Subject: Tracked inspection crawler for ducts and pipes

Hello,

We integrate inspection equipment and adapt each system to one customer's site. We need a small battery-driven tracked crawler as the common base for our cameras and instruments, about 50 a year.

The sites have low rectangular ducts and round pipes from 800 mm bore. Bare, the crawler may be at most 340 mm wide and 150 mm high, and it must turn on the spot in a 550 mm square chamber. One person lifts it in, so it may weigh 13 kg at most. If it tips over in a low duct, nobody can reach it: it must drive out as it lies.

In the larger pipes it carries up to 40 kg. It should climb 45 degree ramps, with the full load if possible, and stay put there if power fails. We need at least 0.12 m/s and two hours of level running on a charge. It also needs an emergency stop on the vehicle.

Our control computer sits on four M3 points at 98.5 x 152 mm. Instruments plug into a four-pole A-coded M12 socket and draw up to 2 A at 24 V. Each site wants its own mounting plate, so please leave fixing points on the top and the underside.

Expect dust, condensation and dripping water, but no immersion. Gears and electronics must stay clean and dry. Our technicians change worn tracks on site with hand tools.

We are aiming at 5,500 euros per crawler without computer and instruments. We know you are a small machine shop with no budget for moulds, dies or casting patterns, and that one fitter builds each vehicle. Parts should therefore go together without matching or drilling at assembly.

Please tell us where you can't meet a point.

Kind regards

The designer's answer:

**What 40 kg and 45 degrees ask**

I allow 10 kg for the vehicle, so it weighs 50 kg loaded, or 490 N. With a rolling drag of 0.15, a loaded 45 degree ramp asks 490 x 0.707 x 1.15 x 0.060 / 2 = 12.0 N m at each drive wheel, since the belt drives at its 60 mm datum radius. In a turn on the spot at a grip of 0.65, the wheels' scrub asks 0.65 x 245 x 97 / 171 x 0.060 = 5.4 N m a side and drag 2.2, so 7.6 N m. At a grip of 1.0 it is 10.5.

Tipping sets a limit too. With axles 194 mm apart and the load centred, the joint centre of mass must stay under 97 mm at 45 degrees. That puts the payload's own centre at 104 mm at most, and the housings' tops are already at 124. More torque would buy no loaded 45 degree climb, so I settle for 12 N m peak. Loaded, it then tips at just under 37 degrees if the payload's centre is at about 145 mm.

**A vehicle with no right way up**

The belts must be the highest and lowest things on it. Wheels of 127 mm with a tread out to radius 68 make it 136 mm high. The side housings end at radius 56, which leaves 12 mm under them. The body is only 56 mm high. The tallest deck fitting, the main switch, reaches about 41 mm above the axles, so 27 mm stays free when the vehicle lies on its back. A tilt sensor swaps the controls.

**Two motors in 168 mm**

Each gearmotor, with brake and encoder, is 140 mm long. End to end they need 280 mm, and with 68 mm of housing and wheel on each side the vehicle would be 416 mm wide. The limit is 340. They therefore lie side by side across the body, 45 mm apart, behind each other along the travel.

That puts one motor 63 mm from the rear axle and the other 108 mm. Two different housings would solve it, but the price speaks for one housing program. Every housing has both motor seats. The right motor meshes directly with its axle gear. The left one drives through an equal transfer gear, whose pin sits in the unused seat.

**Reduction and brake**

The motor gives 40 W at 3,300 rpm, or 0.116 N m. An 81:1 gearhead and a 54:30 gear pair make 146:1. At 68% efficiency that is 11.5 N m and 22.6 rpm, or 0.142 m/s. A winding for 3,000 rpm would give 0.129, but only 0.113 on a nearly empty pack of 21 V. The short peak of 12 N m draws about 2.3 A, within the motor bridges' limit of 2.4. Their heat lowers the lasting rating to an estimated 8.2 N m. A loaded turn at a grip of 0.65 takes 7.6, too close for an estimate, so the bridges' heat is to be measured; the short peak covers a brief turn. At 12 N m the gearhead sees 12 / 1.8 = 6.7 N m, against its 15.

The spring-applied brake of 0.2 N m holds 29 N m at the wheel. A loaded 45 degree ramp needs 10.4 N m without drag.

Wheels straight on the gearheads would save the gears. But half the loaded weight (245 N) and the belt's 300 N combine to 387 N, acting 52 mm from the shoulder of the gearhead's 12 mm shaft. That bends it at 119 MPa and loads its bearings. Separate 15 mm axles in pairs of 6002 bearings take this instead. The worst bearing, the idler's outer one, sees 387 x 42 / 19 = 856 N, and about 910 N in a turn, when 100 N of side grip tilts the axle. Its static rating is near 2.8 kN. The drive axle then bends at 11,800 / 331 = 36 MPa and 12 N m twists it at 18, together √(36² + 3 x 18²) = 48. Tripled at the sharp shoulder that is 144, under 303's fatigue limit of about 240.

**A track without a mould**

A moulded track is out, so the track is a bought cogged V-belt with a rubber tread. At 150 N a strand and a friction of 0.3, a flat belt on the same 60 mm radius slips at about 8 N m. In a 34 degree groove the wedge raises this to 277 N x 0.060 = 16.6 N m, above the drive's 12. The groove follows ISO 4183 B. Its root lies 8 mm below the cogs, so the belt never bottoms.

**Tension without lifting a wheel**

A swinging idler arm would change the wheel's height. I let the idler's carrier slide level in its housing, 5 mm aft for fitting and 15 mm forward. This covers datum lengths from 755 to 795 mm. Two M4 screws in the nose draw it and four M5 screws lock it. A sheet shutter behind the wheel covers the carrier's slot at every setting, and a plate on the housing's inner face covers the lock slots.

**Frame pieces from solid**

Body, housings, covers and carriers are milled from 6061-T6 and anodised. At 50 a year patterns wouldn't pay, and they are ruled out anyway. Milling asks for rounded inner corners, 6.5 mm in the housing rooms. The frame is an estimated 5 kg in aluminium. In steel it would gain about 9 kg and break the 13 kg limit.

The drive axle's outer bearing sits in the cover and its inner one in the housing, so the two must line up. A dowel and a diamond pin locate the cover. Their holes are cut in one set-up with the bearing seats, so any cover fits any housing and nothing is reamed at assembly.

Wheels are turned from 6061-T6, all four alike. Hubs and axles are stainless 303, which doesn't rust under the seal lips. Gears are hardened and tempered 42CrMo4, because tooth contact reaches 190 x 2.5 x √(296 / (10 x 45) x 2) = 545 MPa between pinion and transfer gear. Deck, battery clamp and shutters are laser-cut 5052 sheet.

**Dry bay, greased rooms**

A partition shuts the gears off from the idler's slide. Foam gaskets seal deck and covers, lip seals the axles, and flange sealant the joint between housings and body. The bay breathes through a membrane vent.

The 24 V, 3.5 Ah pack lies low behind the motors, under a padded clamp, with the board above it. Charge port and M12 socket are in the front wall, clear of computer and payload plate. Motor, battery, deck and port leads end in five keyed plugs, and no cable crosses a moving joint. The red button cuts the motor relay and both brakes.

**Building and servicing**

Motors go onto the housings, and the housings onto the body from its sides. Pinions, idler carriers and pre-assembled covers follow from outside. The hubs are fixed to the axles first. The belt is then looped over two wheels, and all three slide on together. To change a track, the technician slackens the idler and takes out six screws. Battery, board and deck go in last, from above.

**Check against the request**

- Width 340 mm: met, 304. Height 150 mm: met, 136.
- Turning in 550 mm: met. The corners stay within a 471 mm circle with an idler fully forward.
- 13 kg: to be weighed. I estimate 10 kg; a sum over the parts gives 11.3. The larger pack adds about 0.38 x 4.8 / 3.5 = 0.5 kg. At 11.8 kg the loaded torques above rise by nearly 4%.
- Pipes from 800 mm: to be tested with full load. The tread's edge carries there and the wheel rims clear the wall by only 2 mm, so a worn or squashed tread lets them touch. The rims' outer edges need a larger bevel, and the tread a wear limit.
- 40 kg: to be tested. Axles and bearings carry it by calculation.
- 45 degrees empty: the torque is there, but the tread needs a grip of 1.0. At 0.65 it slips from 33 degrees: missed there, so a grippier tread must be found. To be tested.
- 45 degrees with 40 kg: missed, because it would tip. With the payload's centre at 145 mm it tips at about 37 degrees; the lasting 8.2 N m reaches 25. The tilt sensor therefore stops the drive 7 degrees below each payload's tipping angle, here at 30. From there the crawler may only back off, and once overturned it may drive again. You enter each payload's weight and centre in the controller; the stop is to be tested with a dummy load. Would you accept a longer crawler with stronger drives, and lower payloads, for 45 degrees?
- Holding at 45 degrees: missed with 40 kg on top, because it would tip. Empty, and loaded up to the tilt stop's angle, brake and dry belt suffice, but empty at 45 degrees it needs the grippier tread too; tread grip and a wet belt are to be tested.
- 0.12 m/s: met on the level at 24 V, with 0.142. On a nearly empty pack it is about 0.142 x 21 / 24 = 0.124, to be tested at 21 V.
- Two hours: 84 Wh / 35 W = 2.4 h, an estimate to be tested. An instrument drawing its full 48 W cuts this to about one hour: missed in that case. It needs 2 x 83 = 166 Wh, and with a fifth in reserve 199 Wh, so a pack of at least 8.3 Ah, for which room has to be worked out.
- Driving out overturned: on its back, clearances met without a payload on top and with a computer up to 25 mm thick (38 + 25 = 63 mm above the axles, under the belts' 68); control swap to be tested. With a payload more than 12 mm above the housings it rests on that, not on its belts: missed. For low ducts a lower mount has to be worked out. Lying on its side it can't drive: missed in that pose. Are your low ducts under 304 mm high, where it can't lie so? For higher ones a way to right itself has to be worked out.
- Emergency stop: missed. The red button does the work of one, but its 12 mm cap is too small for a palm button to ISO 13850. A button to that standard must replace it; its room under the deck and below the belts' height has to be worked out.
- Computer points, M12 socket and its 2 A: met. The socket gives the pack's own 21 to 29.4 V, which instruments must accept. Plate fixings: met, eight M3 holes on the top and eight on the underside of each housing. A plate on top must end within 5 mm of its rear holes, or it covers the stop button; the palm button may ask for a shorter plate.
- Dust and drips: to be tested. I claim no IP rating for the whole vehicle.
- Track change with hand tools, and assembly without matching: met.
- 5,500 euros: not costed; parts and labour must be priced before release. One housing for both sides, four equal wheels, a bought belt and bought gearmotors serve it.

The model that follows doesn't have the palm button, the larger pack, the grippier tread, the larger rim bevels or the lower payload mount yet. We can't release it before these are settled, parts and labour are priced and you have answered on the ducts. If any is 304 mm high or more, the way to right itself must be settled too.

design.py (build123d, millimetres) builds the pieces and their assembly, and ends with product, the parts list, where each made piece names the folder of its shop programs. Its other words: bodies: what moves as one, the first standing still; joins: how the copies of a body hold; joints: a tree, each at 0 in the pose drawn; flexible: thin and springy; couples: gears, screws, belts and cables; rolls: how it runs on the floor; cables: drawn only; order: each copy with the way it comes from, and how far; show: about six seconds of the product at work; along: threaded on before the wire is fixed; carries: the load of its use; yearly: how many are made in a year; spec: the ratings, loads, sizes and flows of such a product; drives: what moves each axis; tools: tool points with their payload; tolerances: datums, sizes and fits that matter, by piece. Part 1 of 3:

FILE: design.py
"""ANATROLLER tracked inspection and research platform. The switch end is the rear (-x); the right side is -y."""

import math

from build123d import *


# ---- Layout
AXLE_X = 97                     # half the wheelbase
AXLE_Z = 68
RIGHT, LEFT = -1, 1
LEAD_IN = 0.5                   # chamfer on bores, spigots and shaft ends
MOUTH = 0.3                     # chamfer on dowel holes and gearhead seats
SLIP = 0.02                     # taken off a shaft for a locating fit
END_FLOAT = 0.2                 # a hub stands so far past its shaft's end, so that the end screw clamps it
PITCH = {3: 0.5, 4: 0.7, 5: 0.8, 6: 1.0, 8: 1.0, 12: 1.0}  # M8 and M12 are the fine threads of ports and vent
CLEAR = {3: 3.4, 4: 4.5, 5: 5.5}
DRILL_POINT = 140
DOWEL_D, DOWEL_L = 5, 10        # ISO 2338
DOWEL_TIGHT, DOWEL_FREE = 4.98, 5.02  # reamed holes in which a dowel is pressed, and in which it slides
DOWEL_SLOT_L = 7                # the body's second dowel only clocks, so it enters a slot

# ---- Body, measured from axle height
BODY_REAR, BODY_FRONT, BODY_HALF_W, BODY_HALF_H = -141, 43, 84, 28
BODY_FLOOR, REAR_WALL, FRONT_WALL, SIDE_WALL, BAY_CORNER = 4, 11, 10, 8, 8.5
BAY_REAR, BAY_FRONT, BAY_HALF_W = BODY_REAR + REAR_WALL, BODY_FRONT - FRONT_WALL, BODY_HALF_W - SIDE_WALL
BAY_FLOOR = BODY_FLOOR - BODY_HALF_H
LIP_W, LIP_BEVEL = 2, 1
LEDGE_W, LEDGE_FRONT, LEDGE_Z = 10, -72, 3  # seats of the battery clamp
WINDOW_D, WINDOW_DEPTH = 43, 17  # openings for the gearmotors
SCALLOP_R = 9                   # room for the stop button's nut
SIDE_INSET, SIDE_ROW, SIDE_MID_X, SIDE_THREAD = 5, 12, -62, 9.5
SIDE_COLUMNS = (BODY_REAR + SIDE_INSET, BODY_FRONT - SIDE_INSET)
SIDE_END_SCREWS = [(x, k * SIDE_ROW) for x in SIDE_COLUMNS for k in (-1, 1)]
SIDE_MID_SCREWS = [(SIDE_MID_X, k * SIDE_ROW) for k in (-1, 1)]
SIDE_DOWELS = [(x, 0) for x in SIDE_COLUMNS]
SIDE_DOWEL_DEPTH = 6.5
# Sealed ports in the front wall, clear of computer and payload: IEC 61076-2-104 (M8) and -101 (M12)
PORT_Y, PORT_TAIL, PORT_FLANGE_T, PORT_NOSE, PORT_CAP_T = -61, 9, 3, 9, 3
CHARGE_Z, CHARGE_D, PAYLOAD_Z, PAYLOAD_D = 12, 8, -9, 12
VENT_Y, VENT_Z, VENT_D, VENT_HEAD_T = 61, 12, 8, 5  # the bay breathes through a membrane, so it draws no water in as it cools

# ---- Deck
DECK_T, DECK_GAP, DECK_CORNER = 2, 0.3, 1
DECK_GASKET_T, DECK_GASKET_B = 3, 3  # foam, squeezed by a third
SEAT_DEPTH, SEAT_END, SEAT_HALF_W, GASKET_PLAY = 2, 2.5, 82, 0.2  # its seat round the bay, inside the screws
DECK_Z = BODY_HALF_H - DECK_T
DECK_REAR = BODY_REAR + LIP_W + DECK_GAP
DECK_SCREWS = [(x, y) for x in (-135, 38.5) for y in (-72, 0, 72)]
DECK_THREAD = 7
POST_D, POST_L = 4.2, 12        # M3 clinch standoffs for the optional computer
POST_HEAD_D, POST_HEAD_T, POST_KNURL_D, POST_THREAD = 5.2, 0.4, 4.3, 6.5
POSTS = [(x, y) for x in (-79.5, 19) for y in (-76, 76)]
STOP_AT, STOP_HOLE = (-102.5, 70), 12.2
STOP_BEZEL, STOP_BEZEL_H, STOP_CAP, STOP_H = 15, 6, 12, 11  # heights above its sealing washer
RED_LAMP_AT, GREEN_LAMP_AT, BULKHEAD_AT = (-125.5, 70), (-116.5, 70), (-122, -58)
# Both lamps and the bulkhead of the antenna's lead are potted fittings, each drawn onto a sealing washer by a nut
FITTINGS = (RED_LAMP_AT, GREEN_LAMP_AT, BULKHEAD_AT)
FITTING_D, FITTING_PITCH, FITTING_L, FITTING_HOLE = 5, 0.5, 6, 5.1  # hole and nut pass the antenna's U.FL plug
FITTING_HEAD_D, FITTING_HEAD_T, FITTING_NUT_T = 7, 0.7, 2
LAMP_D, LAMP_H, LAMP_LEGS, BOOT_D, BOOT_H = 3, 2.5, 3, 2.5, 2
SWITCH_AT, SWITCH_HOLE = (-95, -63), 6.4
WASHER_T, WASHER_SQUEEZED = 0.6, 0.5      # rubber sealing washers under all that passes the deck
ANTENNA_AT, ANTENNA = (-112, -75), (30, 10, 4)  # aft of computer and payload plate

# ---- Side housing. A name that ends in _W is a distance outward from the housing's inner face.
HOUSING_R, HOUSING_T, HOUSING_BEVEL = 56, 43, 0.8
HOUSING_FLOOR, ROOM_R, ROOM_CORNER, REBATE_R = 4, 47, 6.5, 52
GEAR_ROOM_FRONT, IDLER_ROOM_REAR, IDLER_ROOM_FRONT = 46, 54, 136  # a partition shuts the greased gears off from the idler's slide
PARTITION_X = (GEAR_ROOM_FRONT + IDLER_ROOM_REAR) / 2
COVER_T, COVER_SKIN = 10, 3
COVER_PLAY, COVER_END_RELIEF = 0.1, 0.5  # the rebate doesn't locate the cover: play at each flank, and more at each end
COVER_W = HOUSING_T - COVER_T
COVER_POCKET_REAR, COVER_POCKET_HALF_H = -65, 36
GROOVE_B, GROOVE_DEPTH, GROOVE_CORNER = 3.5, 1, 2.5  # gasket groove round both rooms
COVER_GASKET_T = 1.5                        # foam, squeezed by a third
COVER_SCREWS_X, COVER_SCREW_W, COVER_SINK_D, COVER_THREAD = (-50, 0, 50), 37.5, 9, 9.5
# Behind the wheels, four screws clamp the cover onto lugs. A dowel and a diamond pin, pressed into the housing, alone locate it: it slides onto them with two blind holes.
# Two set screws plug its jacking threads, and lift it off the pins when they are driven in
LUG_Y, LUG_R, FACE_SCREW_X, FACE_THREAD, FACE_BORE_D, FACE_BORE_DEPTH = 42, 6, 60, 8.5, 8, 4.5
COVER_DOWEL_X, DOWEL_DEPTH, DOWEL_PROUD, COVER_DOWEL_DEPTH = 71, 6.5, 4, 5
DIAMOND_B, DIAMOND_LAND = 4, 1.2  # the diamond pin only clocks: its head is relieved toward the dowel
JACK_L, JACK_SUNK = 8, 0.5
FACE_SCREWS = [(j * FACE_SCREW_X, k * LUG_Y) for j in (-1, 1) for k in (-1, 1)]
COVER_DOWELS = [(k * COVER_DOWEL_X, -k * LUG_Y) for k in (-1, 1)]
DIAMOND_TURN = -math.degrees(math.atan2(LUG_Y, COVER_DOWEL_X))
JACK_SCREWS = [(x, -y) for x, y in COVER_DOWELS]
MOUNT_X, MOUNT_INNER_W, MOUNT_THREAD = (-88, -74, 74, 88), 10, 5  # M3 payload holes

# ---- Axles, bearings and seals
AXLE_D, BEARING_D, BEARING_B = 15, 32, 9  # bearing 6002
JOURNAL_D = AXLE_D + 0.006                # the middle of k6
INNER_BEARING_W, OUTER_BEARING_W = 7, 29.5
AXLE_START_W, COLLAR_W, HUB_W, HUB_L = 4.5, OUTER_BEARING_W + BEARING_B, 46, 13
AXLE_END_W = HUB_W + HUB_L - END_FLOAT
COLLAR_D, SEAL_D, SEAL_B = 20, 30, 4      # radial shaft seal
AXLE_THREAD = 11
SHAFT_CLIP_D, SHAFT_CLIP_T, SHAFT_CLIP_BAND, SHAFT_CLIP_LUG = 14.3, 1, 2.2, 3.6  # DIN 471 for 15
BORE_CLIP_D, BORE_CLIP_T, BORE_CLIP_BAND, BORE_CLIP_LUG = 33.7, 1.2, 3.2, 5.4    # DIN 472 for 32
CLIP_PLAY = 0.2
SHAFT_GROOVE_W, BORE_GROOVE_W = INNER_BEARING_W - SHAFT_CLIP_T - CLIP_PLAY, OUTER_BEARING_W - BORE_CLIP_T - CLIP_PLAY
KEY_B, KEY_SEAT, KEYWAY_R = 5, 3, 9.8     # DIN 6885 for 15
KEY_L, KEY_EDGE, KEYSEAT_CORNER = 10, 0.25, 2  # form B bears over its whole length: 55 MPa at 8.2 N m, 80 at 12
KEY_TIGHT_B = KEY_B - 0.028               # the middle of P9, in axles and axle gear; hubs and pinions, which a screw clamps, have JS9
HUB_KEY_W = AXLE_END_W - KEY_L / 2
SHIM_T, SPACER_BORE = 0.5, 15.1
GEAR_RING_T = 2                           # holds the gear's hub off the lugs of the bore circlip
BOSS_R, BOSS_W, BOSS_RELIEF_D, BOSS_SEAT_W, COVER_BOSS_W = 21, 15.5, 28, 6.5, 25.5
BOSS_RELIEF_W = 3                         # the relief's floor clears the drive axle's end when the axle floats inward

# ---- Track tensioner: the idler's carrier slides level in a channel
SLACKEN, TAKE_UP = 5, 15                  # its travel aft and forward; ISO 155 asks 2% of the belt's length forward
TRAVEL, TRAVEL_X = SLACKEN + TAKE_UP, (TAKE_UP - SLACKEN) / 2
CARRIER_HALF_L, CARRIER_HALF_H, CARRIER_CORNER, CARRIER_BASE_W = 20, 28, 2, 20
CARRIER_R, NOSE_R, NOSE_PLAY = 19.5, 19, 0.5
RAIL_W, GUIDE_PLAY = 8, 0.1
DRAW_Y, DRAW_W, DRAW_SEAT_X, DRAW_BORE_D, DRAW_L = 23, 25, 142, 8, 40  # two M4 screws draw it forward
DRAW_LUG_T, DRAW_LUG_W = 12, 31
LOCK_X, LOCK_Y, LOCK_THREAD = 15, 14, 11.5  # four M5 screws lock it, through two slots
LOCK_SCREWS = [(j * LOCK_X, k * LOCK_Y) for j in (-1, 1) for k in (-1, 1)]
LOCK_PLATE, LOCK_PLATE_CORNER = (82, 40, 2), 8  # overlaps the slots by 3 at every setting
CAP_W, CAP_B, CAP_WALL = HOUSING_FLOOR + 0.5, 5, 1.5  # an end cap shuts the carrier's bore
IDLER_INSET = 3.5                         # to make room for it, the idler's inner bearing stands so much further out than the drive axle's
# A shutter rides on the carrier's spigot and covers the cover's slot at every setting. Two shoulder screws hold it on two foam rings, squeezed by about a third.
SHUTTER_D, SHUTTER_T, SHUTTER_GAP, SHUTTER_PLAY, SPIGOT_D = 88, 1.5, 0.5, 0.4, 33
SHUTTER_W = HOUSING_T + SHUTTER_GAP
SPIGOT_END_W = SHUTTER_W + SHUTTER_T
WIPER_T, WIPER_SEAT_B, WIPER_SEAT_DEPTH = 3, 3.5, 1.5
WIPER_W, NOSE_END_W = HOUSING_T - WIPER_SEAT_DEPTH, SHUTTER_W - 0.7 * WIPER_T
GUIDE_Y, GUIDE_D, GUIDE_HEAD_D, GUIDE_HEAD_T, GUIDE_L, GUIDE_THREAD = 32, 4, 7, 1.8, 4.5, 5.5  # DIN 923 M3; the heads lie in the wheel's back pocket
GUIDE_SCREWS = [(AXLE_X + TRAVEL_X, k * GUIDE_Y) for k in (-1, 1)]

# ---- Gears and gearmotors
MODULE, PRESSURE_ANGLE, BACKLASH = 1.5, 20, 0.08
GEAR_TEETH, PINION_TEETH = 54, 30
GEAR_W, GEAR_B, GEAR_HUB_D = INNER_BEARING_W + BEARING_B + SHIM_T, 8, 24
GEAR_L = OUTER_BEARING_W - GEAR_RING_T - GEAR_W
GEAR_KEY_W = GEAR_W + GEAR_L - END_FLOAT - KEY_L / 2
GEAR_HOLES, GEAR_HOLE_D, GEAR_HOLE_CIRCLE = 6, 16, 48
PINION_HUB_W, PINION_B, PINION_HUB_D, MOTOR_SHAFT_L = 5, 10, 22, 25.5
PINION_END_W = MOTOR_SHAFT_L + END_FLOAT
PINION_W = PINION_END_W - PINION_B
REAR_SEAT_X = -AXLE_X + MODULE * (GEAR_TEETH + PINION_TEETH) / 2
FRONT_SEAT_X = REAR_SEAT_X + MODULE * PINION_TEETH
GEARHEAD_D, PILOT_D, PILOT_L, MOTOR_CIRCLE, MOTOR_SHAFT_D = 42, 28, 3, 35, 12  # face of a 42 mm planetary gearhead
MOTOR_STACK = [(GEARHEAD_D, 52), (40, 62), (36, 16), (30, 10)]  # diameter and length of gearhead, motor, brake, encoder
MOTOR_L = sum(length for _, length in MOTOR_STACK)
MOTOR_KEY_B, MOTOR_KEY_L, MOTOR_KEY_SEAT, MOTOR_KEYWAY_R, MOTOR_KEY_W = 4, 16, 2.5, 7.8, 15  # DIN 6885 for 12
END_THREAD, END_WASHER_T = 8.5, 2  # DIN 7349 M5, which spans the pinion's bore
BUSH_D, BUSH_L = 16, 12
BUSH_W = PINION_W - (BUSH_L - PINION_B) / 2
PIN_FLANGE_T, PIN_SHANK_D, PIN_PLAY = 8, 18, 0.04
BUSH_FLOAT = 0.4  # 0.16 at the least, with the longest bush (js13) on the shortest journal
PIN_END_W = BUSH_W + BUSH_L + BUSH_FLOAT

# ---- Wheels and tracks
WHEEL_D, WHEEL_T, WHEEL_EDGE = 127, 22, 0.8
VEE_ANGLE, VEE_DATUM_D, VEE_DATUM_B, VEE_DEPTH = 34, 120, 14, 11.5  # ISO 4183 groove B: 3.5 above the datum, and 10.8 or more below, so that the belt never bottoms
VEE_ROOT_R = VEE_DATUM_D / 2 - VEE_DEPTH
DISH_D, DISH_DEPTH = 64, 1.5
RECESS_D, RECESS_CIRCLE, RECESS_ANGLES, RECESS_DEPTH = 15, 42, (60, 180, 300), 14
CENTRE_D = 16
DRAIN_D, DRAIN_MOUTH_D, DRAIN_MOUTH_DEPTH = 5, 10, 1  # the mouth ends 3 below the belt's cogs
BACK_POCKET_D, HUB_FLANGE_D, HUB_FLANGE_T, HUB_PILOT_D, HUB_WASHER_T = 90, 54, 5, 24, 3
PILOT_DEPTH = HUB_L + HUB_WASHER_T + 0.5
WHEEL_TURN = {RIGHT: -35, LEFT: 20}
BELT_B, BELT_WIDEST_R, TREAD_B = 17, 64, 11
BELT_DATUM_L = round(4 * AXLE_X + math.pi * VEE_DATUM_D)  # 765 as the wheels stand, and 755 to 795 over the tensioner's travel
COGS, COG_ROOT_R, COG_TIP_R, COG_R = 55, 62, 56.5, 4.5

# ---- Battery and electronics
BATTERY, BATTERY_X, BATTERY_CORNER = (68, 130, 23), -93, 3  # seven 18650 cells side by side, under their protection board
PAD, PAD_CORNER, PAD_Y = (50, 14, 6), 3, 54  # foam, squeezed by a third
CLAMP_T, CLAMP_REAR, CLAMP_SHOULDER, CLAMP_FRONT, CLAMP_HALF_W = 1.5, -129.5, -68, -57, 75
CLAMP_TAB_HALF_W, CLAMP_DROP, CLAMP_BEND_R, CLAMP_CORNER = 45, 12, 1.5, 2
CLAMP_SCREWS = [(x, y) for x in (-118, -82) for y in (-70.5, 70.5)]
CLAMP_SCREW_THREAD = 6
BOARD, BOARD_X, BOARD_CORNER, BOARD_HOLE_D, STANDOFF_L = (60, 120, 1.6), -99, 3, 3.2, 6
BOARD_HOLES = [(x, y) for x in (-25, 25) for y in (-41, 41)]
BOARD_Z = LEDGE_Z + STANDOFF_L
CONTACT_PITCH, SOCKET_L, SOCKET_H, PLUG_L, PLUG_NOSE = 3, 9.9, 7.4, 8, 6  # Molex Micro-Fit 3.0
RADIO_SOCKET_AT = (-114.5, -53)
PEG_D, PEG_SETBACK, PEG_INSET = 3, 4.6, 2.15  # the header's locating pegs
SOCKETS = {"Battery": (54, 2), "Right motor": (28, 8), "Deck": (0, 10), "Left motor": (-28, 8), "Port": (-52, 6)}  # y, ways
BRIDGE_X, BRIDGE_RISE, HEAT_PAD = 6, 3.2, (16, 16, 5)  # a soft pad leads each motor bridge's heat into the battery clamp
BRIDGES = [(BRIDGE_X, SOCKETS[name][0] + BRIDGE_RISE) for name in ("Right motor", "Left motor")]

UP = (Align.CENTER, Align.CENTER, Align.MIN)
DOWN = (Align.CENTER, Align.CENTER, Align.MAX)


def polar(radius, angle):
    return radius * math.cos(math.radians(angle)), radius * math.sin(math.radians(angle))


def circle_of(diameter, angles):
    return [polar(diameter / 2, angle) for angle in angles]


MOTOR_SCREWS = circle_of(MOTOR_CIRCLE, range(45, 360, 90))
RECESSES = circle_of(RECESS_CIRCLE, RECESS_ANGLES)
GEAR_HOLE_PLACES = circle_of(GEAR_HOLE_CIRCLE, range(30, 360, 360 // GEAR_HOLES))


def vee_half(radius):
    """Half the width of the belt's wedge, and of the groove, at a radius."""
    return VEE_DATUM_B / 2 + (radius - VEE_DATUM_D / 2) * math.tan(math.radians(VEE_ANGLE / 2))


def point_length(diameter):
    return diameter / 2 / math.tan(math.radians(DRILL_POINT / 2))


def turned(outline):
    """A half section (radius, z) for a revolve about Z."""
    with BuildSketch(Plane.XZ) as section:
        with BuildLine():
            Polyline(*outline, close=True)
        make_face()
    return section.sketch


class BlindHole(BasePartObject):
    """A tapped or reamed hole: full size to its depth, then the pilot drill and its point."""

    def __init__(self, diameter, depth, drill, run_out, mouth=0.0):
        r, bottom = diameter / 2, -depth - run_out
        top = [(r + mouth, 0), (r, -mouth)] if mouth else [(r, 0)]
        with BuildPart(mode=Mode.PRIVATE) as hole:
            revolve(turned([(0, 0), *top, (r, -depth), (drill / 2, -depth), (drill / 2, bottom), (0, bottom - point_length(drill))]), Axis.Z)
        super().__init__(hole.part, mode=Mode.SUBTRACT)


def tapped_hole(size, depth):
    return BlindHole(size, depth, size - PITCH[size], 3 * PITCH[size])


def dowel_hole(diameter, depth):
    return BlindHole(diameter, depth, DOWEL_D - 0.2, 1, mouth=MOUTH)


def dowel_slot(dowels):
    """The slot for the second dowel, pointing at the first."""
    (x0, y0), (x1, y1) = dowels
    with BuildSketch() as slot:
        with Locations((x1, y1)):
            SlotOverall(DOWEL_SLOT_L, DOWEL_FREE, rotation=math.degrees(math.atan2(y1 - y0, x1 - x0)))
    return slot.sketch


def rims(part, radius, z):
    """The round edges of one radius at one height."""
    return [e for e in part.edges().filter_by(GeomType.CIRCLE) if abs(e.radius - radius) < 1e-4 and abs(e.arc_center.Z - z) < 1e-4]


def stadium(radius):
    with BuildSketch() as outline:
        SlotCenterToCenter(2 * AXLE_X, 2 * radius)
    return outline.sketch


def panel(x0, x1, half_w, corner):
    with BuildSketch() as outline:
        with Locations(((x0 + x1) / 2, 0)):
            RectangleRounded(x1 - x0, 2 * half_w, corner)
    return outline.sketch


# ======== Chassis

def upper_bay():
    with BuildSketch() as bay:
        add(panel(BAY_REAR, BAY_FRONT, BAY_HALF_W, BAY_CORNER))
        with Locations(STOP_AT):
            Circle(SCALLOP_R)
    return bay.sketch


def lower_bay():
    with BuildSketch() as bay:
        add(panel(BAY_REAR, BAY_FRONT, BAY_HALF_W - LEDGE_W, BAY_CORNER))
        add(panel(LEDGE_FRONT, BAY_FRONT, BAY_HALF_W, BAY_CORNER))
    return bay.sketch


def gasket_seat(inset=0):
    return panel(BAY_REAR - SEAT_END + inset, BAY_FRONT + SEAT_END - inset, SEAT_HALF_W - inset, BAY_CORNER - inset)


def motor_window(side):
    """The right wall passes one gearmotor; the left wall a gearmotor and the transfer pin."""
    with BuildSketch() as window:
        if side == RIGHT:
            with Locations((REAR_SEAT_X, 0)):
                Circle(WINDOW_D / 2)
        else:
            with Locations(((REAR_SEAT_X + FRONT_SEAT_X) / 2, 0)):
                SlotCenterToCenter(FRONT_SEAT_X - REAR_SEAT_X, WINDOW_D)
    return window.sketch


def make_body():
    with BuildPart() as body:
        with BuildSketch(Plane.XZ):
            with BuildLine():
                Polyline((BODY_REAR, -BODY_HALF_H), (BODY_FRONT, -BODY_HALF_H), (BODY_FRONT, DECK_Z), (BODY_REAR + LIP_W, DECK_Z),
                         (BODY_REAR + LIP_W, BODY_HALF_H), (BODY_REAR + LIP_BEVEL, BODY_HALF_H), (BODY_REAR, BODY_HALF_H - LIP_BEVEL), close=True)
            make_face()
        extrude(amount=BODY_HALF_W, both=True)
        extrude(Plane.XY.offset(DECK_Z) * gasket_seat(), amount=-SEAT_DEPTH, mode=Mode.SUBTRACT)
        extrude(Plane.XY.offset(LEDGE_Z) * upper_bay(), amount=DECK_Z - LEDGE_Z, mode=Mode.SUBTRACT)
        extrude(Plane.XY.offset(BAY_FLOOR) * lower_bay(), amount=LEDGE_Z - BAY_FLOOR, mode=Mode.SUBTRACT)
        with Locations(*[(x, y, DECK_Z) for x, y in DECK_SCREWS]):
            tapped_hole(3, DECK_THREAD)
        with Locations(*[(x, y, LEDGE_Z) for x, y in CLAMP_SCREWS]):
            tapped_hole(3, CLAMP_SCREW_THREAD)
        for side in (RIGHT, LEFT):
            wall = Plane((0, side * BODY_HALF_W, 0), x_dir=(1, 0, 0), z_dir=(0, side, 0))
            extrude(wall * motor_window(side), amount=-(WINDOW_DEPTH if side == LEFT else SIDE_WALL), mode=Mode.SUBTRACT)
            with Locations(wall):
                with Locations(*SIDE_END_SCREWS):
                    tapped_hole(5, SIDE_THREAD)
                with Locations(*SIDE_MID_SCREWS):
                    Cylinder(5 / 2, SIDE_WALL + LEDGE_W, align=DOWN, mode=Mode.SUBTRACT)
                with Locations(*SIDE_DOWELS):
                    dowel_hole(DOWEL_TIGHT, SIDE_DOWEL_DEPTH)
        with BuildSketch(Plane.YZ.offset(BODY_FRONT)):
            for y, z, diameter in ((PORT_Y, CHARGE_Z, CHARGE_D), (PORT_Y, PAYLOAD_Z, PAYLOAD_D), (VENT_Y, VENT_Z, VENT_D)):
                with Locations((y, z)):
                    Circle(diameter / 2)
        extrude(amount=-FRONT_WALL, mode=Mode.SUBTRACT)
    return body.part


def room(x0, x1, lug_ends):
    """The housing's inside from x0 to x1, less a lug on each long wall, with its corners rounded for the cutter."""
    with BuildSketch() as outline:
        add(stadium(ROOM_R))
        with Locations(((x0 + x1) / 2, 0)):
            Rectangle(x1 - x0, 2 * HOUSING_R, mode=Mode.INTERSECT)
        with Locations(*[(sum(lug_ends) / 2, k * LUG_Y) for k in (-1, 1)]):
            SlotCenterToCenter(lug_ends[1] - lug_ends[0], 2 * LUG_R, mode=Mode.SUBTRACT)
        on_lug = [v for v in outline.vertices() if abs(abs(v.Y) - ROOM_R) < 1e-4 and abs(v.X) < AXLE_X - 1]
        on_ends = [v for v in outline.vertices() if min(abs(v.X - x0), abs(v.X - x1)) < 1e-4 and v not in on_lug]
        fillet(on_lug + on_ends, ROOM_CORNER)
    return outline.sketch


def gear_room():
    return room(-AXLE_X - HOUSING_R, GEAR_ROOM_FRONT, (-COVER_DOWEL_X, -FACE_SCREW_X))


def idler_room():
    return room(IDLER_ROOM_REAR, IDLER_ROOM_FRONT, (GEAR_ROOM_FRONT, COVER_DOWEL_X))


def channel():
    return panel(IDLER_ROOM_REAR, IDLER_ROOM_FRONT, CARRIER_HALF_H + GUIDE_PLAY / 2, ROOM_CORNER)


def gasket_islands(inset=0):
    """What the gasket's groove leaves standing round each of the two rooms, grown by inset."""
    with BuildSketch() as islands:
        add(stadium(REBATE_R - GROOVE_B + inset))
        with Locations((PARTITION_X, 0)):
            Rectangle(GROOVE_B - 2 * inset, 2 * HOUSING_R, mode=Mode.SUBTRACT)
        fillet(islands.vertices().filter_by(lambda v: abs(v.X - PARTITION_X) < GROOVE_B), GROOVE_CORNER + inset)
    return islands.sketch


def gasket_groove(inset=0):
    """It runs round the ledge and across the partition."""
    return stadium(REBATE_R - inset) - gasket_islands(inset)


def idler_slot(y, width, spread=0):
    """A slot for what travels with the idler, so wide and spread over that length."""
    with BuildSketch() as slot:
        with Locations((AXLE_X + TRAVEL_X, y)):
            SlotCenterToCenter(TRAVEL + spread, width)
    return slot.sketch


def lock_slots():
    return [idler_slot(k * LOCK_Y, CLEAR[5], 2 * LOCK_X) for k in (-1, 1)]


def nose_slot(margin=0):
    return idler_slot(0, 2 * (NOSE_R + NOSE_PLAY + margin))


def edge_planes(radius):
    """The top and the underside of a housing or cover; a plane's y runs toward the inner face on top, and outward below."""
    return [(k, Plane((0, k * radius, 0), x_dir=(1, 0, 0), z_dir=(0, k, 0))) for k in (1, -1)]


def make_side_housing():
    with BuildPart() as housing:
        extrude(stadium(HOUSING_R), amount=HOUSING_T)
        chamfer(housing.edges().group_by(Axis.Z)[0], HOUSING_BEVEL)
        extrude(Plane.XY.offset(COVER_W) * stadium(REBATE_R), amount=COVER_T, mode=Mode.SUBTRACT)
        extrude(Plane.XY.offset(COVER_W) * gasket_groove(), amount=-GROOVE_DEPTH, mode=Mode.SUBTRACT)
        extrude(Plane.XY.offset(HOUSING_FLOOR) * gear_room(), amount=COVER_W - HOUSING_FLOOR, mode=Mode.SUBTRACT)
        # Boss of the drive axle's inner bearing
        with Locations((-AXLE_X, 0)):
            Cylinder(BOSS_R, BOSS_W, align=UP)
        with Locations((-AXLE_X, 0, BOSS_W)):
            Cylinder(BEARING_D / 2, BOSS_W - BOSS_SEAT_W, align=DOWN, mode=Mode.SUBTRACT)
            Cylinder(BOSS_RELIEF_D / 2, BOSS_W - BOSS_RELIEF_W, align=DOWN, mode=Mode.SUBTRACT)
        # Room of the idler's carrier, with its channel, the slots of its lock screws and the seats of its draw screws
        extrude(Plane.XY.offset(RAIL_W) * idler_room(), amount=COVER_W - RAIL_W, mode=Mode.SUBTRACT)
        extrude(Plane.XY.offset(HOUSING_FLOOR) * channel(), amount=RAIL_W - HOUSING_FLOOR, mode=Mode.SUBTRACT)
        for slot in lock_slots():
            extrude(slot, amount=HOUSING_FLOOR, mode=Mode.SUBTRACT)
        nose = AXLE_X + HOUSING_R
        with Locations(Plane.YZ.offset(nose)):
            with Locations((-DRAW_Y, DRAW_W), (DRAW_Y, DRAW_W)):
                CounterBoreHole(CLEAR[4] / 2, DRAW_BORE_D / 2, nose - DRAW_SEAT_X, nose - IDLER_ROOM_FRONT + ROOM_CORNER)
        # Two gearhead seats, and the screws and dowels to the body
        with BuildSketch():
            with Locations((REAR_SEAT_X, 0), (FRONT_SEAT_X, 0)):
                Circle(PILOT_D / 2)
                with Locations(*MOTOR_SCREWS):
                    Circle(CLEAR[4] / 2)
            with Locations(*SIDE_END_SCREWS, *SIDE_MID_SCREWS):
                Circle(CLEAR[5] / 2)
            with Locations(SIDE_DOWELS[0]):
                Circle(DOWEL_FREE / 2)
            add(dowel_slot(SIDE_DOWELS))
        extrude(amount=HOUSING_FLOOR, mode=Mode.SUBTRACT)
        chamfer(rims(housing, BEARING_D / 2, BOSS_W), LEAD_IN)
        chamfer(rims(housing, PILOT_D / 2, 0) + rims(housing, DOWEL_FREE / 2, 0), MOUTH)
        with Locations(*[(x, y, COVER_W) for x, y in COVER_DOWELS]):
            dowel_hole(DOWEL_TIGHT, DOWEL_DEPTH)
        with Locations(*[(x, y, COVER_W) for x, y in FACE_SCREWS]):
            tapped_hole(4, FACE_THREAD)
        # Cover screws and payload holes, alike on top and underneath; none opens into a room
        for k, face in edge_planes(HOUSING_R):
            with Locations(face):
                with Locations(*[(x, -k * COVER_SCREW_W) for x in COVER_SCREWS_X]):
                    CounterSinkHole(CLEAR[4] / 2, COVER_SINK_D / 2, HOUSING_R - REBATE_R, 90)
                with Locations(*[(x, -k * COVER_SCREW_W) for x in MOUNT_X]):
                    Cylinder(3 / 2, HOUSING_R - REBATE_R, align=DOWN, mode=Mode.SUBTRACT)
                with Locations(*[(x, -k * MOUNT_INNER_W) for x in MOUNT_X]):
                    tapped_hole(3, MOUNT_THREAD)
    return housing.part


def cover_pocket():
    return panel(COVER_POCKET_REAR, GEAR_ROOM_FRONT, COVER_POCKET_HALF_H, ROOM_CORNER)


def axle_bore(start, end):
    """Seat of an axle's outer bearing, with circlip groove and seal seat, alike in cover and idler carrier."""
    r = BEARING_D / 2
    with BuildPart() as bore:
        revolve(turned([
            (0, start), (r + LEAD_IN, start), (r, start + LEAD_IN), (r, BORE_GROOVE_W), (BORE_CLIP_D / 2, BORE_GROOVE_W), (BORE_CLIP_D / 2, OUTER_BEARING_W), (r, OUTER_BEARING_W),
            (r, COLLAR_W), (SEAL_D / 2, COLLAR_W), (SEAL_D / 2, end - LEAD_IN), (SEAL_D / 2 + LEAD_IN, end), (0, end)]), Axis.Z)
    return bore.part


def cover_outline():
    with BuildSketch() as outline:
        SlotCenterToCenter(2 * (AXLE_X - COVER_END_RELIEF), 2 * (REBATE_R - COVER_PLAY))
    return outline.sketch


def make_housing_cover():
    with BuildPart() as cover:
        extrude(cover_outline(), amount=COVER_T)
        chamfer(cover.edges().group_by(Axis.Z)[0], LEAD_IN)
        # Boss of the drive axle's outer bearing, and the idler's slot with the seat of the shutter's gasket
        with Locations((-AXLE_X, 0)):
            Cylinder(BOSS_R, COVER_W - COVER_BOSS_W, align=DOWN)
        with Locations((-AXLE_X, 0, -COVER_W)):
            add(axle_bore(COVER_BOSS_W, HOUSING_T), mode=Mode.SUBTRACT)
        extrude(nose_slot(), amount=COVER_T, mode=Mode.SUBTRACT)
        extrude(Plane.XY.offset(COVER_T) * nose_slot(WIPER_SEAT_B), amount=-WIPER_SEAT_DEPTH, mode=Mode.SUBTRACT)
        extrude(cover_pocket(), amount=COVER_T - COVER_SKIN, mode=Mode.SUBTRACT)
        # Face screws, the shutter's screws, jacking threads and dowel holes
        with Locations(*[(x, y, COVER_T) for x, y in FACE_SCREWS]):
            CounterBoreHole(CLEAR[4] / 2, FACE_BORE_D / 2, FACE_BORE_DEPTH, COVER_T)
        with Locations(*[(x, y, COVER_T) for x, y in GUIDE_SCREWS]):
            tapped_hole(3, GUIDE_THREAD)
        with Locations(*JACK_SCREWS):
            Hole(4 / 2)
        with Locations(*[Pos(at) * Rot(180, 0, 0) for at in COVER_DOWELS]):
            dowel_hole(DOWEL_FREE, COVER_DOWEL_DEPTH)
        for k, face in edge_planes(REBATE_R - COVER_PLAY):
            with Locations(face):
                with Locations(*[(x, -k * (COVER_SCREW_W - COVER_W)) for x in COVER_SCREWS_X]):
                    tapped_hole(4, COVER_THREAD)
    return cover.part


def make_cover_gasket():
    with BuildPart() as gasket:
        extrude(gasket_groove(GASKET_PLAY), amount=COVER_GASKET_T)
    return gasket.part


def deck_outline():
    with BuildSketch() as outline:
        add(panel(DECK_REAR, BODY_FRONT, BODY_HALF_W - DECK_GAP, DECK_CORNER))
        for places, diameter in ((DECK_SCREWS, CLEAR[3]), (POSTS, POST_D), ([STOP_AT], STOP_HOLE), (FITTINGS, FITTING_HOLE), ([SWITCH_AT], SWITCH_HOLE)):
            with Locations(*places):
                Circle(diameter / 2, mode=Mode.SUBTRACT)
    return outline.sketch


def make_deck():
    with BuildPart() as deck:
        extrude(deck_outline(), amount=DECK_T)
    return deck.part


def deck_gasket_outline():
    return gasket_seat(GASKET_PLAY) - gasket_seat(GASKET_PLAY + DECK_GASKET_B)


def make_deck_gasket():
    with BuildPart() as gasket:
        extrude(deck_gasket_outline(), amount=DECK_GASKET_T)
    return gasket.part


def clamp_outline(tab_end):
    """The clamp's flat, with its tab running on to tab_end."""
    with BuildSketch() as outline:
        with BuildLine():
            Polyline((CLAMP_REAR, 0), (CLAMP_REAR, CLAMP_HALF_W), (CLAMP_SHOULDER, CLAMP_HALF_W), (CLAMP_SHOULDER, CLAMP_TAB_HALF_W), (tab_end, CLAMP_TAB_HALF_W), (tab_end, 0))
            mirror(about=Plane.XZ)
        make_face()
        fillet(outline.vertices().filter_by(lambda v: abs(v.X - CLAMP_SHOULDER) < 1e-4), CLAMP_CORNER)
        fillet(outline.vertices().filter_by(lambda v: abs(v.X - CLAMP_REAR) < 1e-4 and abs(v.Y) > 1), BAY_CORNER)
        with Locations(*CLAMP_SCREWS):
            Circle(CLEAR[3] / 2, mode=Mode.SUBTRACT)
        with Locations(*[(BOARD_X + x, y) for x, y in BOARD_HOLES]):
            Circle(POST_D / 2, mode=Mode.SUBTRACT)
    return outline.sketch


def make_battery_clamp():
    bend_x = CLAMP_FRONT - CLAMP_T - CLAMP_BEND_R
    with BuildPart() as clamp:
        extrude(clamp_outline(bend_x), amount=CLAMP_T)
        with BuildSketch(Plane.XZ):
            with BuildLine():
                RadiusArc((bend_x, CLAMP_T), (CLAMP_FRONT, -CLAMP_BEND_R), CLAMP_BEND_R + CLAMP_T)
                Polyline((CLAMP_FRONT, -CLAMP_BEND_R), (CLAMP_FRONT, -CLAMP_DROP), (CLAMP_FRONT - CLAMP_T, -CLAMP_DROP), (CLAMP_FRONT - CLAMP_T, -CLAMP_BEND_R))
                RadiusArc((CLAMP_FRONT - CLAMP_T, -CLAMP_BEND_R), (bend_x, 0), -CLAMP_BEND_R)
                Line((bend_x, 0), (bend_x, CLAMP_T))
            make_face()
        extrude(amount=CLAMP_TAB_HALF_W, both=True)
    return clamp.part


def pad_outline():
    return panel(-PAD[0] / 2, PAD[0] / 2, PAD[1] / 2, PAD_CORNER)


def make_battery_pad():
    with BuildPart() as pad:
        extrude(pad_outline(), amount=PAD[2])
    return pad.part


def peg_places(y, ways):
    reach = max((ways / 2 - 1) * CONTACT_PITCH / 2 - PEG_INSET, 0)
    return sorted({(BOARD[0] / 2 - PEG_SETBACK, y + k * reach) for k in (-1, 1)})


def make_main_board():
    with BuildPart() as board:
        with BuildSketch():
            RectangleRounded(BOARD[0], BOARD[1], BOARD_CORNER)
            with Locations(*BOARD_HOLES):
                Circle(BOARD_HOLE_D / 2, mode=Mode.SUBTRACT)
            with Locations(*[place for y, ways in SOCKETS.values() for place in peg_places(y, ways)]):
                Circle(PEG_D / 2, mode=Mode.SUBTRACT)
        extrude(amount=BOARD[2])
    return board.part


# ======== Running gear. Axle, idler carrier and transfer pin have z = 0 on the housing's inner face.

def make_wheel():
    r, mid = WHEEL_D / 2, WHEEL_T / 2
    with BuildPart() as wheel:
        revolve(turned([
            (CENTRE_D / 2, PILOT_DEPTH), (HUB_PILOT_D / 2, PILOT_DEPTH), (HUB_PILOT_D / 2, HUB_FLANGE_T), (BACK_POCKET_D / 2, HUB_FLANGE_T), (BACK_POCKET_D / 2, 0),
            (r, 0), (r, mid - vee_half(r)), (VEE_ROOT_R, mid - vee_half(VEE_ROOT_R)), (VEE_ROOT_R, mid + vee_half(VEE_ROOT_R)), (r, mid + vee_half(r)), (r, WHEEL_T),
            (DISH_D / 2, WHEEL_T), (DISH_D / 2 - DISH_DEPTH, WHEEL_T - DISH_DEPTH), (CENTRE_D / 2, WHEEL_T - DISH_DEPTH)]), Axis.Z)
        with Locations(*[(x, y, WHEEL_T) for x, y in RECESSES]):
            CounterBoreHole(CLEAR[5] / 2, RECESS_D / 2, RECESS_DEPTH, WHEEL_T)
        fillet(rims(wheel, r, 0) + rims(wheel, r, WHEEL_T), WHEEL_EDGE)
        chamfer(rims(wheel, RECESS_D / 2, WHEEL_T - DISH_DEPTH) + rims(wheel, CENTRE_D / 2, WHEEL_T - DISH_DEPTH) + rims(wheel, HUB_PILOT_D / 2, HUB_FLANGE_T), LEAD_IN)
        # Radial hole in the groove's root
        with Locations(Pos(-RECESS_CIRCLE / 2, 0, mid) * Rot(0, -90, 0)):
            Cylinder(DRAIN_D / 2, r, align=UP, mode=Mode.SUBTRACT)
        with Locations(Pos(DRAIN_MOUTH_DEPTH - VEE_ROOT_R, 0, mid) * Rot(0, -90, 0)):
            Cylinder(DRAIN_MOUTH_D / 2, r, align=UP, mode=Mode.SUBTRACT)
    return wheel.part


def keyway(width, reach):
    with BuildSketch() as slot:
        Rectangle(reach, width, align=(Align.MIN, Align.CENTER))
    return slot.sketch


def make_hub():
    with BuildPart() as hub:
        Cylinder(HUB_FLANGE_D / 2, HUB_FLANGE_T, align=UP)
        Cylinder((HUB_PILOT_D - SLIP) / 2, HUB_L, align=UP)
        Hole(AXLE_D / 2)
        chamfer(hub.edges().group_by(Axis.Z)[0] + rims(hub, (HUB_PILOT_D - SLIP) / 2, HUB_L), LEAD_IN)
        extrude(keyway(KEY_B, KEYWAY_R), amount=HUB_L, mode=Mode.SUBTRACT)
        with Locations(*RECESSES):
            Hole(5 / 2)
    return hub.part


KEY_REACH = (KEY_L + END_FLOAT) / 2 + KEYSEAT_CORNER
GEAR_KEYSEAT = (GEAR_KEY_W - KEY_REACH, GEAR_KEY_W + KEY_REACH)
HUB_KEYSEAT = (HUB_KEY_W - KEY_REACH, AXLE_END_W + KEY_B / 2)  # it runs out through the axle's end


def keyseat(start, end):
    with BuildSketch(Plane.YZ.offset(AXLE_D / 2 - KEY_SEAT)) as seat:
        with Locations((0, (start + end) / 2)):
            RectangleRounded(KEY_TIGHT_B, end - start, KEYSEAT_CORNER)
    return seat.sketch


def axle_with(inset, keyseats):
    """An axle whose inner end and circlip groove stand inset further out."""
    r, seat = JOURNAL_D / 2, (AXLE_D - SLIP) / 2
    start, groove, bearing_w = (w + inset for w in (AXLE_START_W, SHAFT_GROOVE_W, INNER_BEARING_W))
    with BuildPart() as axle:
        revolve(turned([
            (0, start), (r, start), (r, groove), (SHAFT_CLIP_D / 2, groove), (SHAFT_CLIP_D / 2, bearing_w), (r, bearing_w),
            (r, COLLAR_W), (COLLAR_D / 2, COLLAR_W), (COLLAR_D / 2, HUB_W), (seat, HUB_W), (seat, AXLE_END_W), (0, AXLE_END_W)]), Axis.Z)
        chamfer(rims(axle, r, start) + rims(axle, COLLAR_D / 2, COLLAR_W) + rims(axle, seat, AXLE_END_W), LEAD_IN)
        for ends in keyseats:
            extrude(keyseat(*ends), amount=KEY_SEAT + LEAD_IN, mode=Mode.SUBTRACT)
        with Locations((0, 0, AXLE_END_W)):
            tapped_hole(6, AXLE_THREAD)
    return axle.part


def make_axle():
    return axle_with(0, [GEAR_KEYSEAT, HUB_KEYSEAT])


def make_idler_axle():
    return axle_with(IDLER_INSET, [HUB_KEYSEAT])


def carrier_base():
    return panel(-CARRIER_HALF_L, CARRIER_HALF_L, CARRIER_HALF_H, CARRIER_CORNER)


def carrier_waist():
    """The wall round the bore, and the lugs of the draw screws, which pass beside it."""
    rear = CARRIER_HALF_L - DRAW_LUG_T
    with BuildSketch() as waist:
        Circle(CARRIER_R)
        add(panel(rear, CARRIER_HALF_L, CARRIER_HALF_H, CARRIER_CORNER))
        fillet([v for v in waist.vertices() if abs(v.X - rear) < 1e-4 and abs(v.Y) < CARRIER_R], ROOM_CORNER)
    return waist.sketch


def make_idler_carrier():
    with BuildPart() as carrier:
        extrude(Plane.XY.offset(HOUSING_FLOOR) * carrier_base(), amount=CARRIER_BASE_W - HOUSING_FLOOR)
        chamfer(carrier.edges().group_by(Axis.Z)[0], LEAD_IN)
        extrude(Plane.XY.offset(CARRIER_BASE_W) * carrier_waist(), amount=DRAW_LUG_W - CARRIER_BASE_W)
        with Locations((0, 0, DRAW_LUG_W)):
            Cylinder(NOSE_R, NOSE_END_W - DRAW_LUG_W, align=UP)
            Cylinder(SPIGOT_D / 2, SPIGOT_END_W - DRAW_LUG_W, align=UP)
        chamfer(rims(carrier, NOSE_R, NOSE_END_W), MOUTH)
        chamfer(rims(carrier, SPIGOT_D / 2, SPIGOT_END_W), LEAD_IN)
        add(axle_bore(HOUSING_FLOOR, SPIGOT_END_W), mode=Mode.SUBTRACT)
        with Locations(*[Pos(x, y, HOUSING_FLOOR) * Rot(180, 0, 0) for x, y in LOCK_SCREWS]):
            tapped_hole(5, LOCK_THREAD)
        with Locations(Plane.YZ):
            with Locations((-DRAW_Y, DRAW_W), (DRAW_Y, DRAW_W)):
                Hole(4 / 2)
    return carrier.part


def lock_plate_outline():
    with BuildSketch() as outline:
        RectangleRounded(*LOCK_PLATE[:2], LOCK_PLATE_CORNER)
        with Locations(*LOCK_SCREWS):
            Circle(CLEAR[5] / 2, mode=Mode.SUBTRACT)
    return outline.sketch


def make_lock_plate():
    with BuildPart() as plate:
        extrude(lock_plate_outline(), amount=LOCK_PLATE[2])
    return plate.part


def shutter_outline():
    with BuildSketch() as outline:
        Circle(SHUTTER_D / 2)
        Circle((SPIGOT_D + SHUTTER_PLAY) / 2, mode=Mode.SUBTRACT)
        with Locations((0, -GUIDE_Y), (0, GUIDE_Y)):
            SlotCenterToCenter(TRAVEL + 1, GUIDE_D + 2 * SHUTTER_PLAY, mode=Mode.SUBTRACT)
    return outline.sketch


def make_shutter():
    with BuildPart() as shutter:
        extrude(shutter_outline(), amount=SHUTTER_T)
    return shutter.part


def shutter_gasket_outline():
    return nose_slot(WIPER_SEAT_B - GASKET_PLAY) - nose_slot(GASKET_PLAY)


def make_shutter_gasket():
    with BuildPart() as gasket:
        extrude(shutter_gasket_outline(), amount=WIPER_T)
    return gasket.part


def nose_gasket_outline():
    with BuildSketch() as outline:
        Circle(NOSE_R)
        Circle(SPIGOT_D / 2, mode=Mode.SUBTRACT)
    return outline.sketch


def make_nose_gasket():
    with BuildPart() as gasket:
        extrude(nose_gasket_outline(), amount=WIPER_T)
    return gasket.part


def ring(bore, outside, length):
    with BuildPart() as part:
        Cylinder(outside / 2, length, align=UP)
        Hole(bore / 2)
    return part.part


SPACER_L = OUTER_BEARING_W - INNER_BEARING_W - IDLER_INSET - BEARING_B


def make_bearing_spacer():
    return ring(SPACER_BORE, COLLAR_D, SPACER_L)


def tip_radius(teeth):
    return MODULE * (teeth / 2 + 1)


def gear_outline(teeth):
    """Involute teeth with round roots; one tooth lies on +x."""
    pitch_r, angle = MODULE * teeth / 2, math.radians(PRESSURE_ANGLE)
    base_r, root_r, step = pitch_r * math.cos(angle), pitch_r - 1.25 * MODULE, 360 / teeth

    def half_tooth(radius):
        roll = math.acos(base_r / radius)
        return math.degrees((math.pi * MODULE / 2 - BACKLASH) / (2 * pitch_r) + math.tan(angle) - angle - math.tan(roll) + roll)

    foot_r = root_r + 0.4 * MODULE
    radii = [foot_r + (tip_radius(teeth) - foot_r) * k / 4 for k in range(5)]
    with BuildSketch() as outline:
        with BuildLine():
            for at in (k * step for k in range(teeth)):
                rising, falling = ([polar(r, at + way * half_tooth(r)) for r in radii] for way in (-1, 1))
                Spline(*rising)
                ThreePointArc(rising[-1], polar(radii[-1], at), falling[-1])
                Spline(*falling)
                ThreePointArc(falling[0], polar(root_r, at + step / 2), polar(foot_r, at + step - half_tooth(foot_r)))
        make_face()
    return outline.sketch


def make_axle_gear():
    with BuildPart() as gear:
        extrude(gear_outline(GEAR_TEETH), amount=GEAR_B)
        Cylinder(GEAR_HUB_D / 2, GEAR_L, align=UP)
        Hole(AXLE_D / 2)
        chamfer(rims(gear, AXLE_D / 2, GEAR_L), LEAD_IN)
        extrude(keyway(KEY_TIGHT_B, KEYWAY_R), amount=GEAR_L, mode=Mode.SUBTRACT)
        with Locations(*GEAR_HOLE_PLACES):
            Hole(GEAR_HOLE_D / 2)
    return gear.part


PINION_HUB_L = PINION_W - PINION_HUB_W


def make_pinion():
    with BuildPart() as pinion:
        extrude(gear_outline(PINION_TEETH), amount=PINION_B)
        Cylinder(PINION_HUB_D / 2, PINION_HUB_L, align=DOWN)
        Hole(MOTOR_SHAFT_D / 2)
        chamfer(rims(pinion, MOTOR_SHAFT_D / 2, -PINION_HUB_L), LEAD_IN)
        extrude(keyway(MOTOR_KEY_B, MOTOR_KEYWAY_R), amount=MOTOR_SHAFT_L, both=True, mode=Mode.SUBTRACT)
    return pinion.part


def make_transfer_gear():
    with BuildPart() as gear:
        extrude(gear_outline(PINION_TEETH), amount=PINION_B)
        Hole(BUSH_D / 2)
        chamfer(rims(gear, BUSH_D / 2, PINION_B), LEAD_IN)
    return gear.part


def make_transfer_pin():
    journal, pilot = (MOTOR_SHAFT_D - PIN_PLAY) / 2, (PILOT_D - SLIP) / 2
    with BuildPart() as pin:
        Cylinder(GEARHEAD_D / 2, PIN_FLANGE_T, align=DOWN)
        for radius, end in ((pilot, PILOT_L), (PIN_SHANK_D / 2, BUSH_W), (journal, PIN_END_W)):
            Cylinder(radius, end, align=UP)
        chamfer(rims(pin, pilot, PILOT_L) + rims(pin, journal, PIN_END_W), LEAD_IN)
        with Locations(*MOTOR_SCREWS):
            Hole(4 / 2)
        with Locations((0, 0, PIN_END_W)):
            tapped_hole(5, END_THREAD)
    return pin.part


# ======== Bought parts

def along_track(distance, radius):
    """A point at that radius from the axles, so far round the belt's cog roots."""
    straight, bend = 2 * AXLE_X, math.pi * COG_ROOT_R
    way, run = (1, distance) if distance < straight + bend else (-1, distance - straight - bend)
    x, y = polar(radius, math.degrees(max(run - straight, 0) / COG_ROOT_R) - 90)
    return way * (x + min(run, straight) - AXLE_X), way * y

def make_track():
    with BuildPart() as track:
        with BuildSketch(Plane.YZ.offset(AXLE_X)) as section:
            foot, widest = COG_TIP_R - 1, vee_half(BELT_WIDEST_R)  # as it lies in the groove
            with BuildLine():
                Polyline((foot, -vee_half(foot)), (BELT_WIDEST_R, -widest), (AXLE_Z, -TREAD_B / 2), (AXLE_Z, TREAD_B / 2), (BELT_WIDEST_R, widest), (foot, vee_half(foot)), close=True)
            make_face()
        revolve(axis=Axis((AXLE_X, 0, 0), (0, 0, -1)), revolution_arc=180)
        extrude(section.sketch, amount=-2 * AXLE_X)
        add(track.part, rotation=(0, 0, 180))
        with BuildSketch():
            add(stadium(COG_ROOT_R))
            cog_pitch = (4 * AXLE_X + 2 * math.pi * COG_ROOT_R) / COGS
            with Locations(*[along_track((k + 0.5) * cog_pitch, COG_TIP_R + COG_R) for k in range(COGS)]):
                Circle(COG_R, mode=Mode.SUBTRACT)
        extrude(amount=BELT_B, both=True, mode=Mode.SUBTRACT)
    return track.part


def make_gearmotor():
    with BuildPart() as case:
        Cylinder(PILOT_D / 2, PILOT_L, align=UP)
        end = 0
        for diameter, length in MOTOR_STACK:
            with Locations((0, 0, end)):
                Cylinder(diameter / 2, length, align=DOWN)
            end -= length
        chamfer(case.edges().filter_by(GeomType.CIRCLE).filter_by(lambda e: e.arc_center.Z < -MOTOR_L + 1), 1)
        with Locations((0, 0, PILOT_L)):
            Cylinder(AXLE_D / 2 + 0.05, 20, align=DOWN, mode=Mode.SUBTRACT)
        with Locations(*MOTOR_SCREWS):
            Cylinder(4 / 2, 10, align=DOWN, mode=Mode.SUBTRACT)
    return case.part


def make_gearmotor_shaft():
    with BuildPart() as shaft:
        with Locations((0, 0, PINION_HUB_W)):
            Cylinder(AXLE_D / 2, PINION_HUB_W - PILOT_L + 19.9, align=DOWN)
        Cylinder(MOTOR_SHAFT_D / 2, MOTOR_SHAFT_L, align=UP)
        chamfer(rims(shaft, MOTOR_SHAFT_D / 2, MOTOR_SHAFT_L), LEAD_IN)
        with BuildSketch(Plane.YZ.offset(MOTOR_SHAFT_D / 2 - MOTOR_KEY_SEAT)):
            with Locations((0, MOTOR_KEY_W)):
                SlotOverall(MOTOR_KEY_L, MOTOR_KEY_B, rotation=90)
        extrude(amount=MOTOR_KEY_SEAT, mode=Mode.SUBTRACT)
        with Locations((0, 0, MOTOR_SHAFT_L)):
            tapped_hole(5, END_THREAD)
    return shaft.part


def make_key(width, length):
    """DIN 6885 form A, lying along z with its underside on x = 0."""
    with BuildPart() as key:
        with BuildSketch(Plane.YZ):
            SlotOverall(length, width, rotation=90)
        extrude(amount=width)
    return key.part


def make_square_key():
    """DIN 6885 form B, lying the same way."""
    with BuildPart() as key:
        Box(KEY_B, KEY_B, KEY_L, align=(Align.MIN, Align.CENTER, Align.CENTER))
        chamfer(key.edges().filter_by(Axis.Z), KEY_EDGE)
    return key.part


def make_bearing_outer_ring():
    with BuildPart() as part:
        add(ring(21, BEARING_D, BEARING_B))
        chamfer(rims(part, BEARING_D / 2, 0) + rims(part, BEARING_D / 2, BEARING_B), 0.3)
        with Locations((0, 0, 0), (0, 0, BEARING_B)):
            Cylinder(27 / 2, 0.6, mode=Mode.SUBTRACT)  # the seals lie below the rings' faces
    return part.part


def make_circlip(groove_d, thickness, band, lug, gap):
    """As it sits in its groove, with its plier lugs. Band and lug reach outward from a shaft, and are negative in a bore."""
    def annulus(reach):
        return Circle(groove_d / 2 + max(reach, 0)) - Circle(groove_d / 2 + min(reach, 0))

    band_ring, lug_ring, eye_y = annulus(band), annulus(lug), (gap + abs(lug)) / 2
    with BuildPart() as clip:
        with BuildSketch():
            add(lug_ring)
            Rectangle(groove_d, gap + 2 * abs(lug), align=(Align.MAX, Align.CENTER), mode=Mode.INTERSECT)
            add(band_ring)
            Rectangle(groove_d, gap, align=(Align.MAX, Align.CENTER), mode=Mode.SUBTRACT)
            with Locations(*[(-math.sqrt(((groove_d + lug) / 2) ** 2 - eye_y ** 2), k * eye_y) for k in (-1, 1)]):
                Circle(0.23 * abs(lug), mode=Mode.SUBTRACT)
        extrude(amount=thickness)
    return clip.part


def make_shaft_seal():
    r, lip = SEAL_D / 2, COLLAR_D / 2 - 0.15
    with BuildPart() as seal:
        revolve(turned([(r, 0), (r, SEAL_B), (lip + 0.6, SEAL_B), (lip + 0.6, 2.3), (lip, 1.5), (lip, 1), (lip + 0.8, 0.4), (lip + 2, 0.4), (lip + 2, 2.8), (r - 1.5, 2.8), (r - 1.5, 0)]), Axis.Z)
    return seal.part


def make_bore_cap():
    with BuildPart() as cap:
        Cylinder(BEARING_D / 2, CAP_B, align=UP)
        chamfer(rims(cap, BEARING_D / 2, CAP_B), LEAD_IN)
        with Locations((0, 0, CAP_WALL)):
            Cylinder(BEARING_D / 2 - CAP_WALL, CAP_B, align=UP, mode=Mode.SUBTRACT)
    return cap.part


def make_dowel():
    with BuildPart() as dowel:
        Cylinder(DOWEL_D / 2, DOWEL_L, align=UP)
        chamfer(dowel.edges().filter_by(GeomType.CIRCLE), LEAD_IN)
    return dowel.part


def make_diamond_pin():
    """A dowel whose head keeps two lands, at +y and -y."""
    with BuildPart() as pin:
        add(make_dowel())
        with BuildSketch(Plane.XY.offset(DOWEL_L)):
            Circle(DOWEL_D)
            Polygon((DIAMOND_B / 2, 0), (DIAMOND_LAND / 2, DOWEL_D / 2), (-DIAMOND_LAND / 2, DOWEL_D / 2), (-DIAMOND_B / 2, 0),
                    (-DIAMOND_LAND / 2, -DOWEL_D / 2), (DIAMOND_LAND / 2, -DOWEL_D / 2), align=None, mode=Mode.SUBTRACT)
        extrude(amount=-DOWEL_PROUD, mode=Mode.SUBTRACT)
    return pin.part


def make_jack_screw():
    with BuildPart() as screw:
        Cylinder(4 / 2, JACK_L, align=DOWN)
        chamfer(screw.edges().group_by(Axis.Z)[0], 0.12 * 4)
        with BuildSketch():
            RegularPolygon(2 / 2, 6, major_radius=False)
        extrude(amount=-3, mode=Mode.SUBTRACT)
    return screw.part


def make_guide_screw():
    """Its shoulder seats on z = 0."""
    shoulder = SHUTTER_GAP + SHUTTER_T
    with BuildPart() as screw:
        Cylinder(3 / 2, GUIDE_L, align=DOWN)
        Cylinder(GUIDE_D / 2, shoulder, align=UP)
        with Locations((0, 0, shoulder)):
            Cylinder(GUIDE_HEAD_D / 2, GUIDE_HEAD_T, align=UP)
        with Locations((0, 0, shoulder + GUIDE_HEAD_T)):
            Box(GUIDE_HEAD_D, 0.8, GUIDE_HEAD_T / 2, align=DOWN, mode=Mode.SUBTRACT)
    return screw.part


def make_screw(size, length, head):
    """ISO 4762 cap, ISO 7380 button or ISO 10642 countersunk screw."""
    r, tip = size / 2, 0.12 * size
    head_r = {"cap": {4: 7, 5: 8.5, 6: 10}, "button": {3: 5.7, 5: 9.5}, "sunk": {4: 8.96}}[head][size] / 2
    top = {"cap": size, "button": 0.55 * size, "sunk": 0}[head]
    socket = {"cap": {4: 3, 5: 4, 6: 5}, "button": {3: 2, 5: 3}, "sunk": {4: 2.5}}[head][size]
    with BuildPart() as screw:
        with BuildSketch(Plane.XZ):
            with BuildLine():
                shank = [(0, top), (0, -length), (r - tip, -length), (r, tip - length)]
                if head == "cap":
                    Polyline(*shank, (r, 0), (head_r, 0), (head_r, 0.9 * top), (0.9 * head_r, top), close=True)
                elif head == "sunk":
                    Polyline(*shank, (r, r - head_r), (head_r, 0), close=True)
                else:
                    Polyline((0.4 * head_r, top), *shank, (r, 0), (head_r, 0), (head_r, 0.15 * top))
                    RadiusArc((head_r, 0.15 * top), (0.4 * head_r, top), -1.4 * head_r)
            make_face()
        revolve(axis=Axis.Z)
        with BuildSketch(Plane.XY.offset(top)):
            RegularPolygon(socket / 2, 6, major_radius=False)
        extrude(amount=-(0.55 if head == "cap" else 0.35) * size, mode=Mode.SUBTRACT)
    return screw.part


def make_nut(size, flats, height):
    with BuildPart() as nut:
        with BuildSketch():
            RegularPolygon(flats / 2, 6, major_radius=False)
            Circle(size / 2, mode=Mode.SUBTRACT)
        extrude(amount=height)
    return nut.part


def make_stop_button():
    with BuildPart() as button:
        with BuildSketch():
            RectangleRounded(STOP_BEZEL, STOP_BEZEL, 1)
        extrude(amount=STOP_BEZEL_H)
        with Locations((0, 0, 1)):
            Box(STOP_CAP + 0.2, STOP_CAP + 0.2, STOP_BEZEL_H, align=UP, mode=Mode.SUBTRACT)
        Cylinder(12 / 2, 8, align=DOWN)
        Cylinder(10 / 2, 12, align=DOWN)
        with GridLocations(5, 0, 2, 1):
            Box(0.5, 2.8, 16, align=DOWN)
    return button.part


def make_stop_cap():
    with BuildPart() as cap:
        with BuildSketch(Plane.XY.offset(4)):
            RectangleRounded(STOP_CAP, STOP_CAP, 1.5)
        extrude(amount=STOP_H - 4)
        fillet(cap.edges().group_by(Axis.Z)[-1], 1)
        with Locations((0, 0, 1)):
            Cylinder(2, 3, align=UP)
    return cap.part
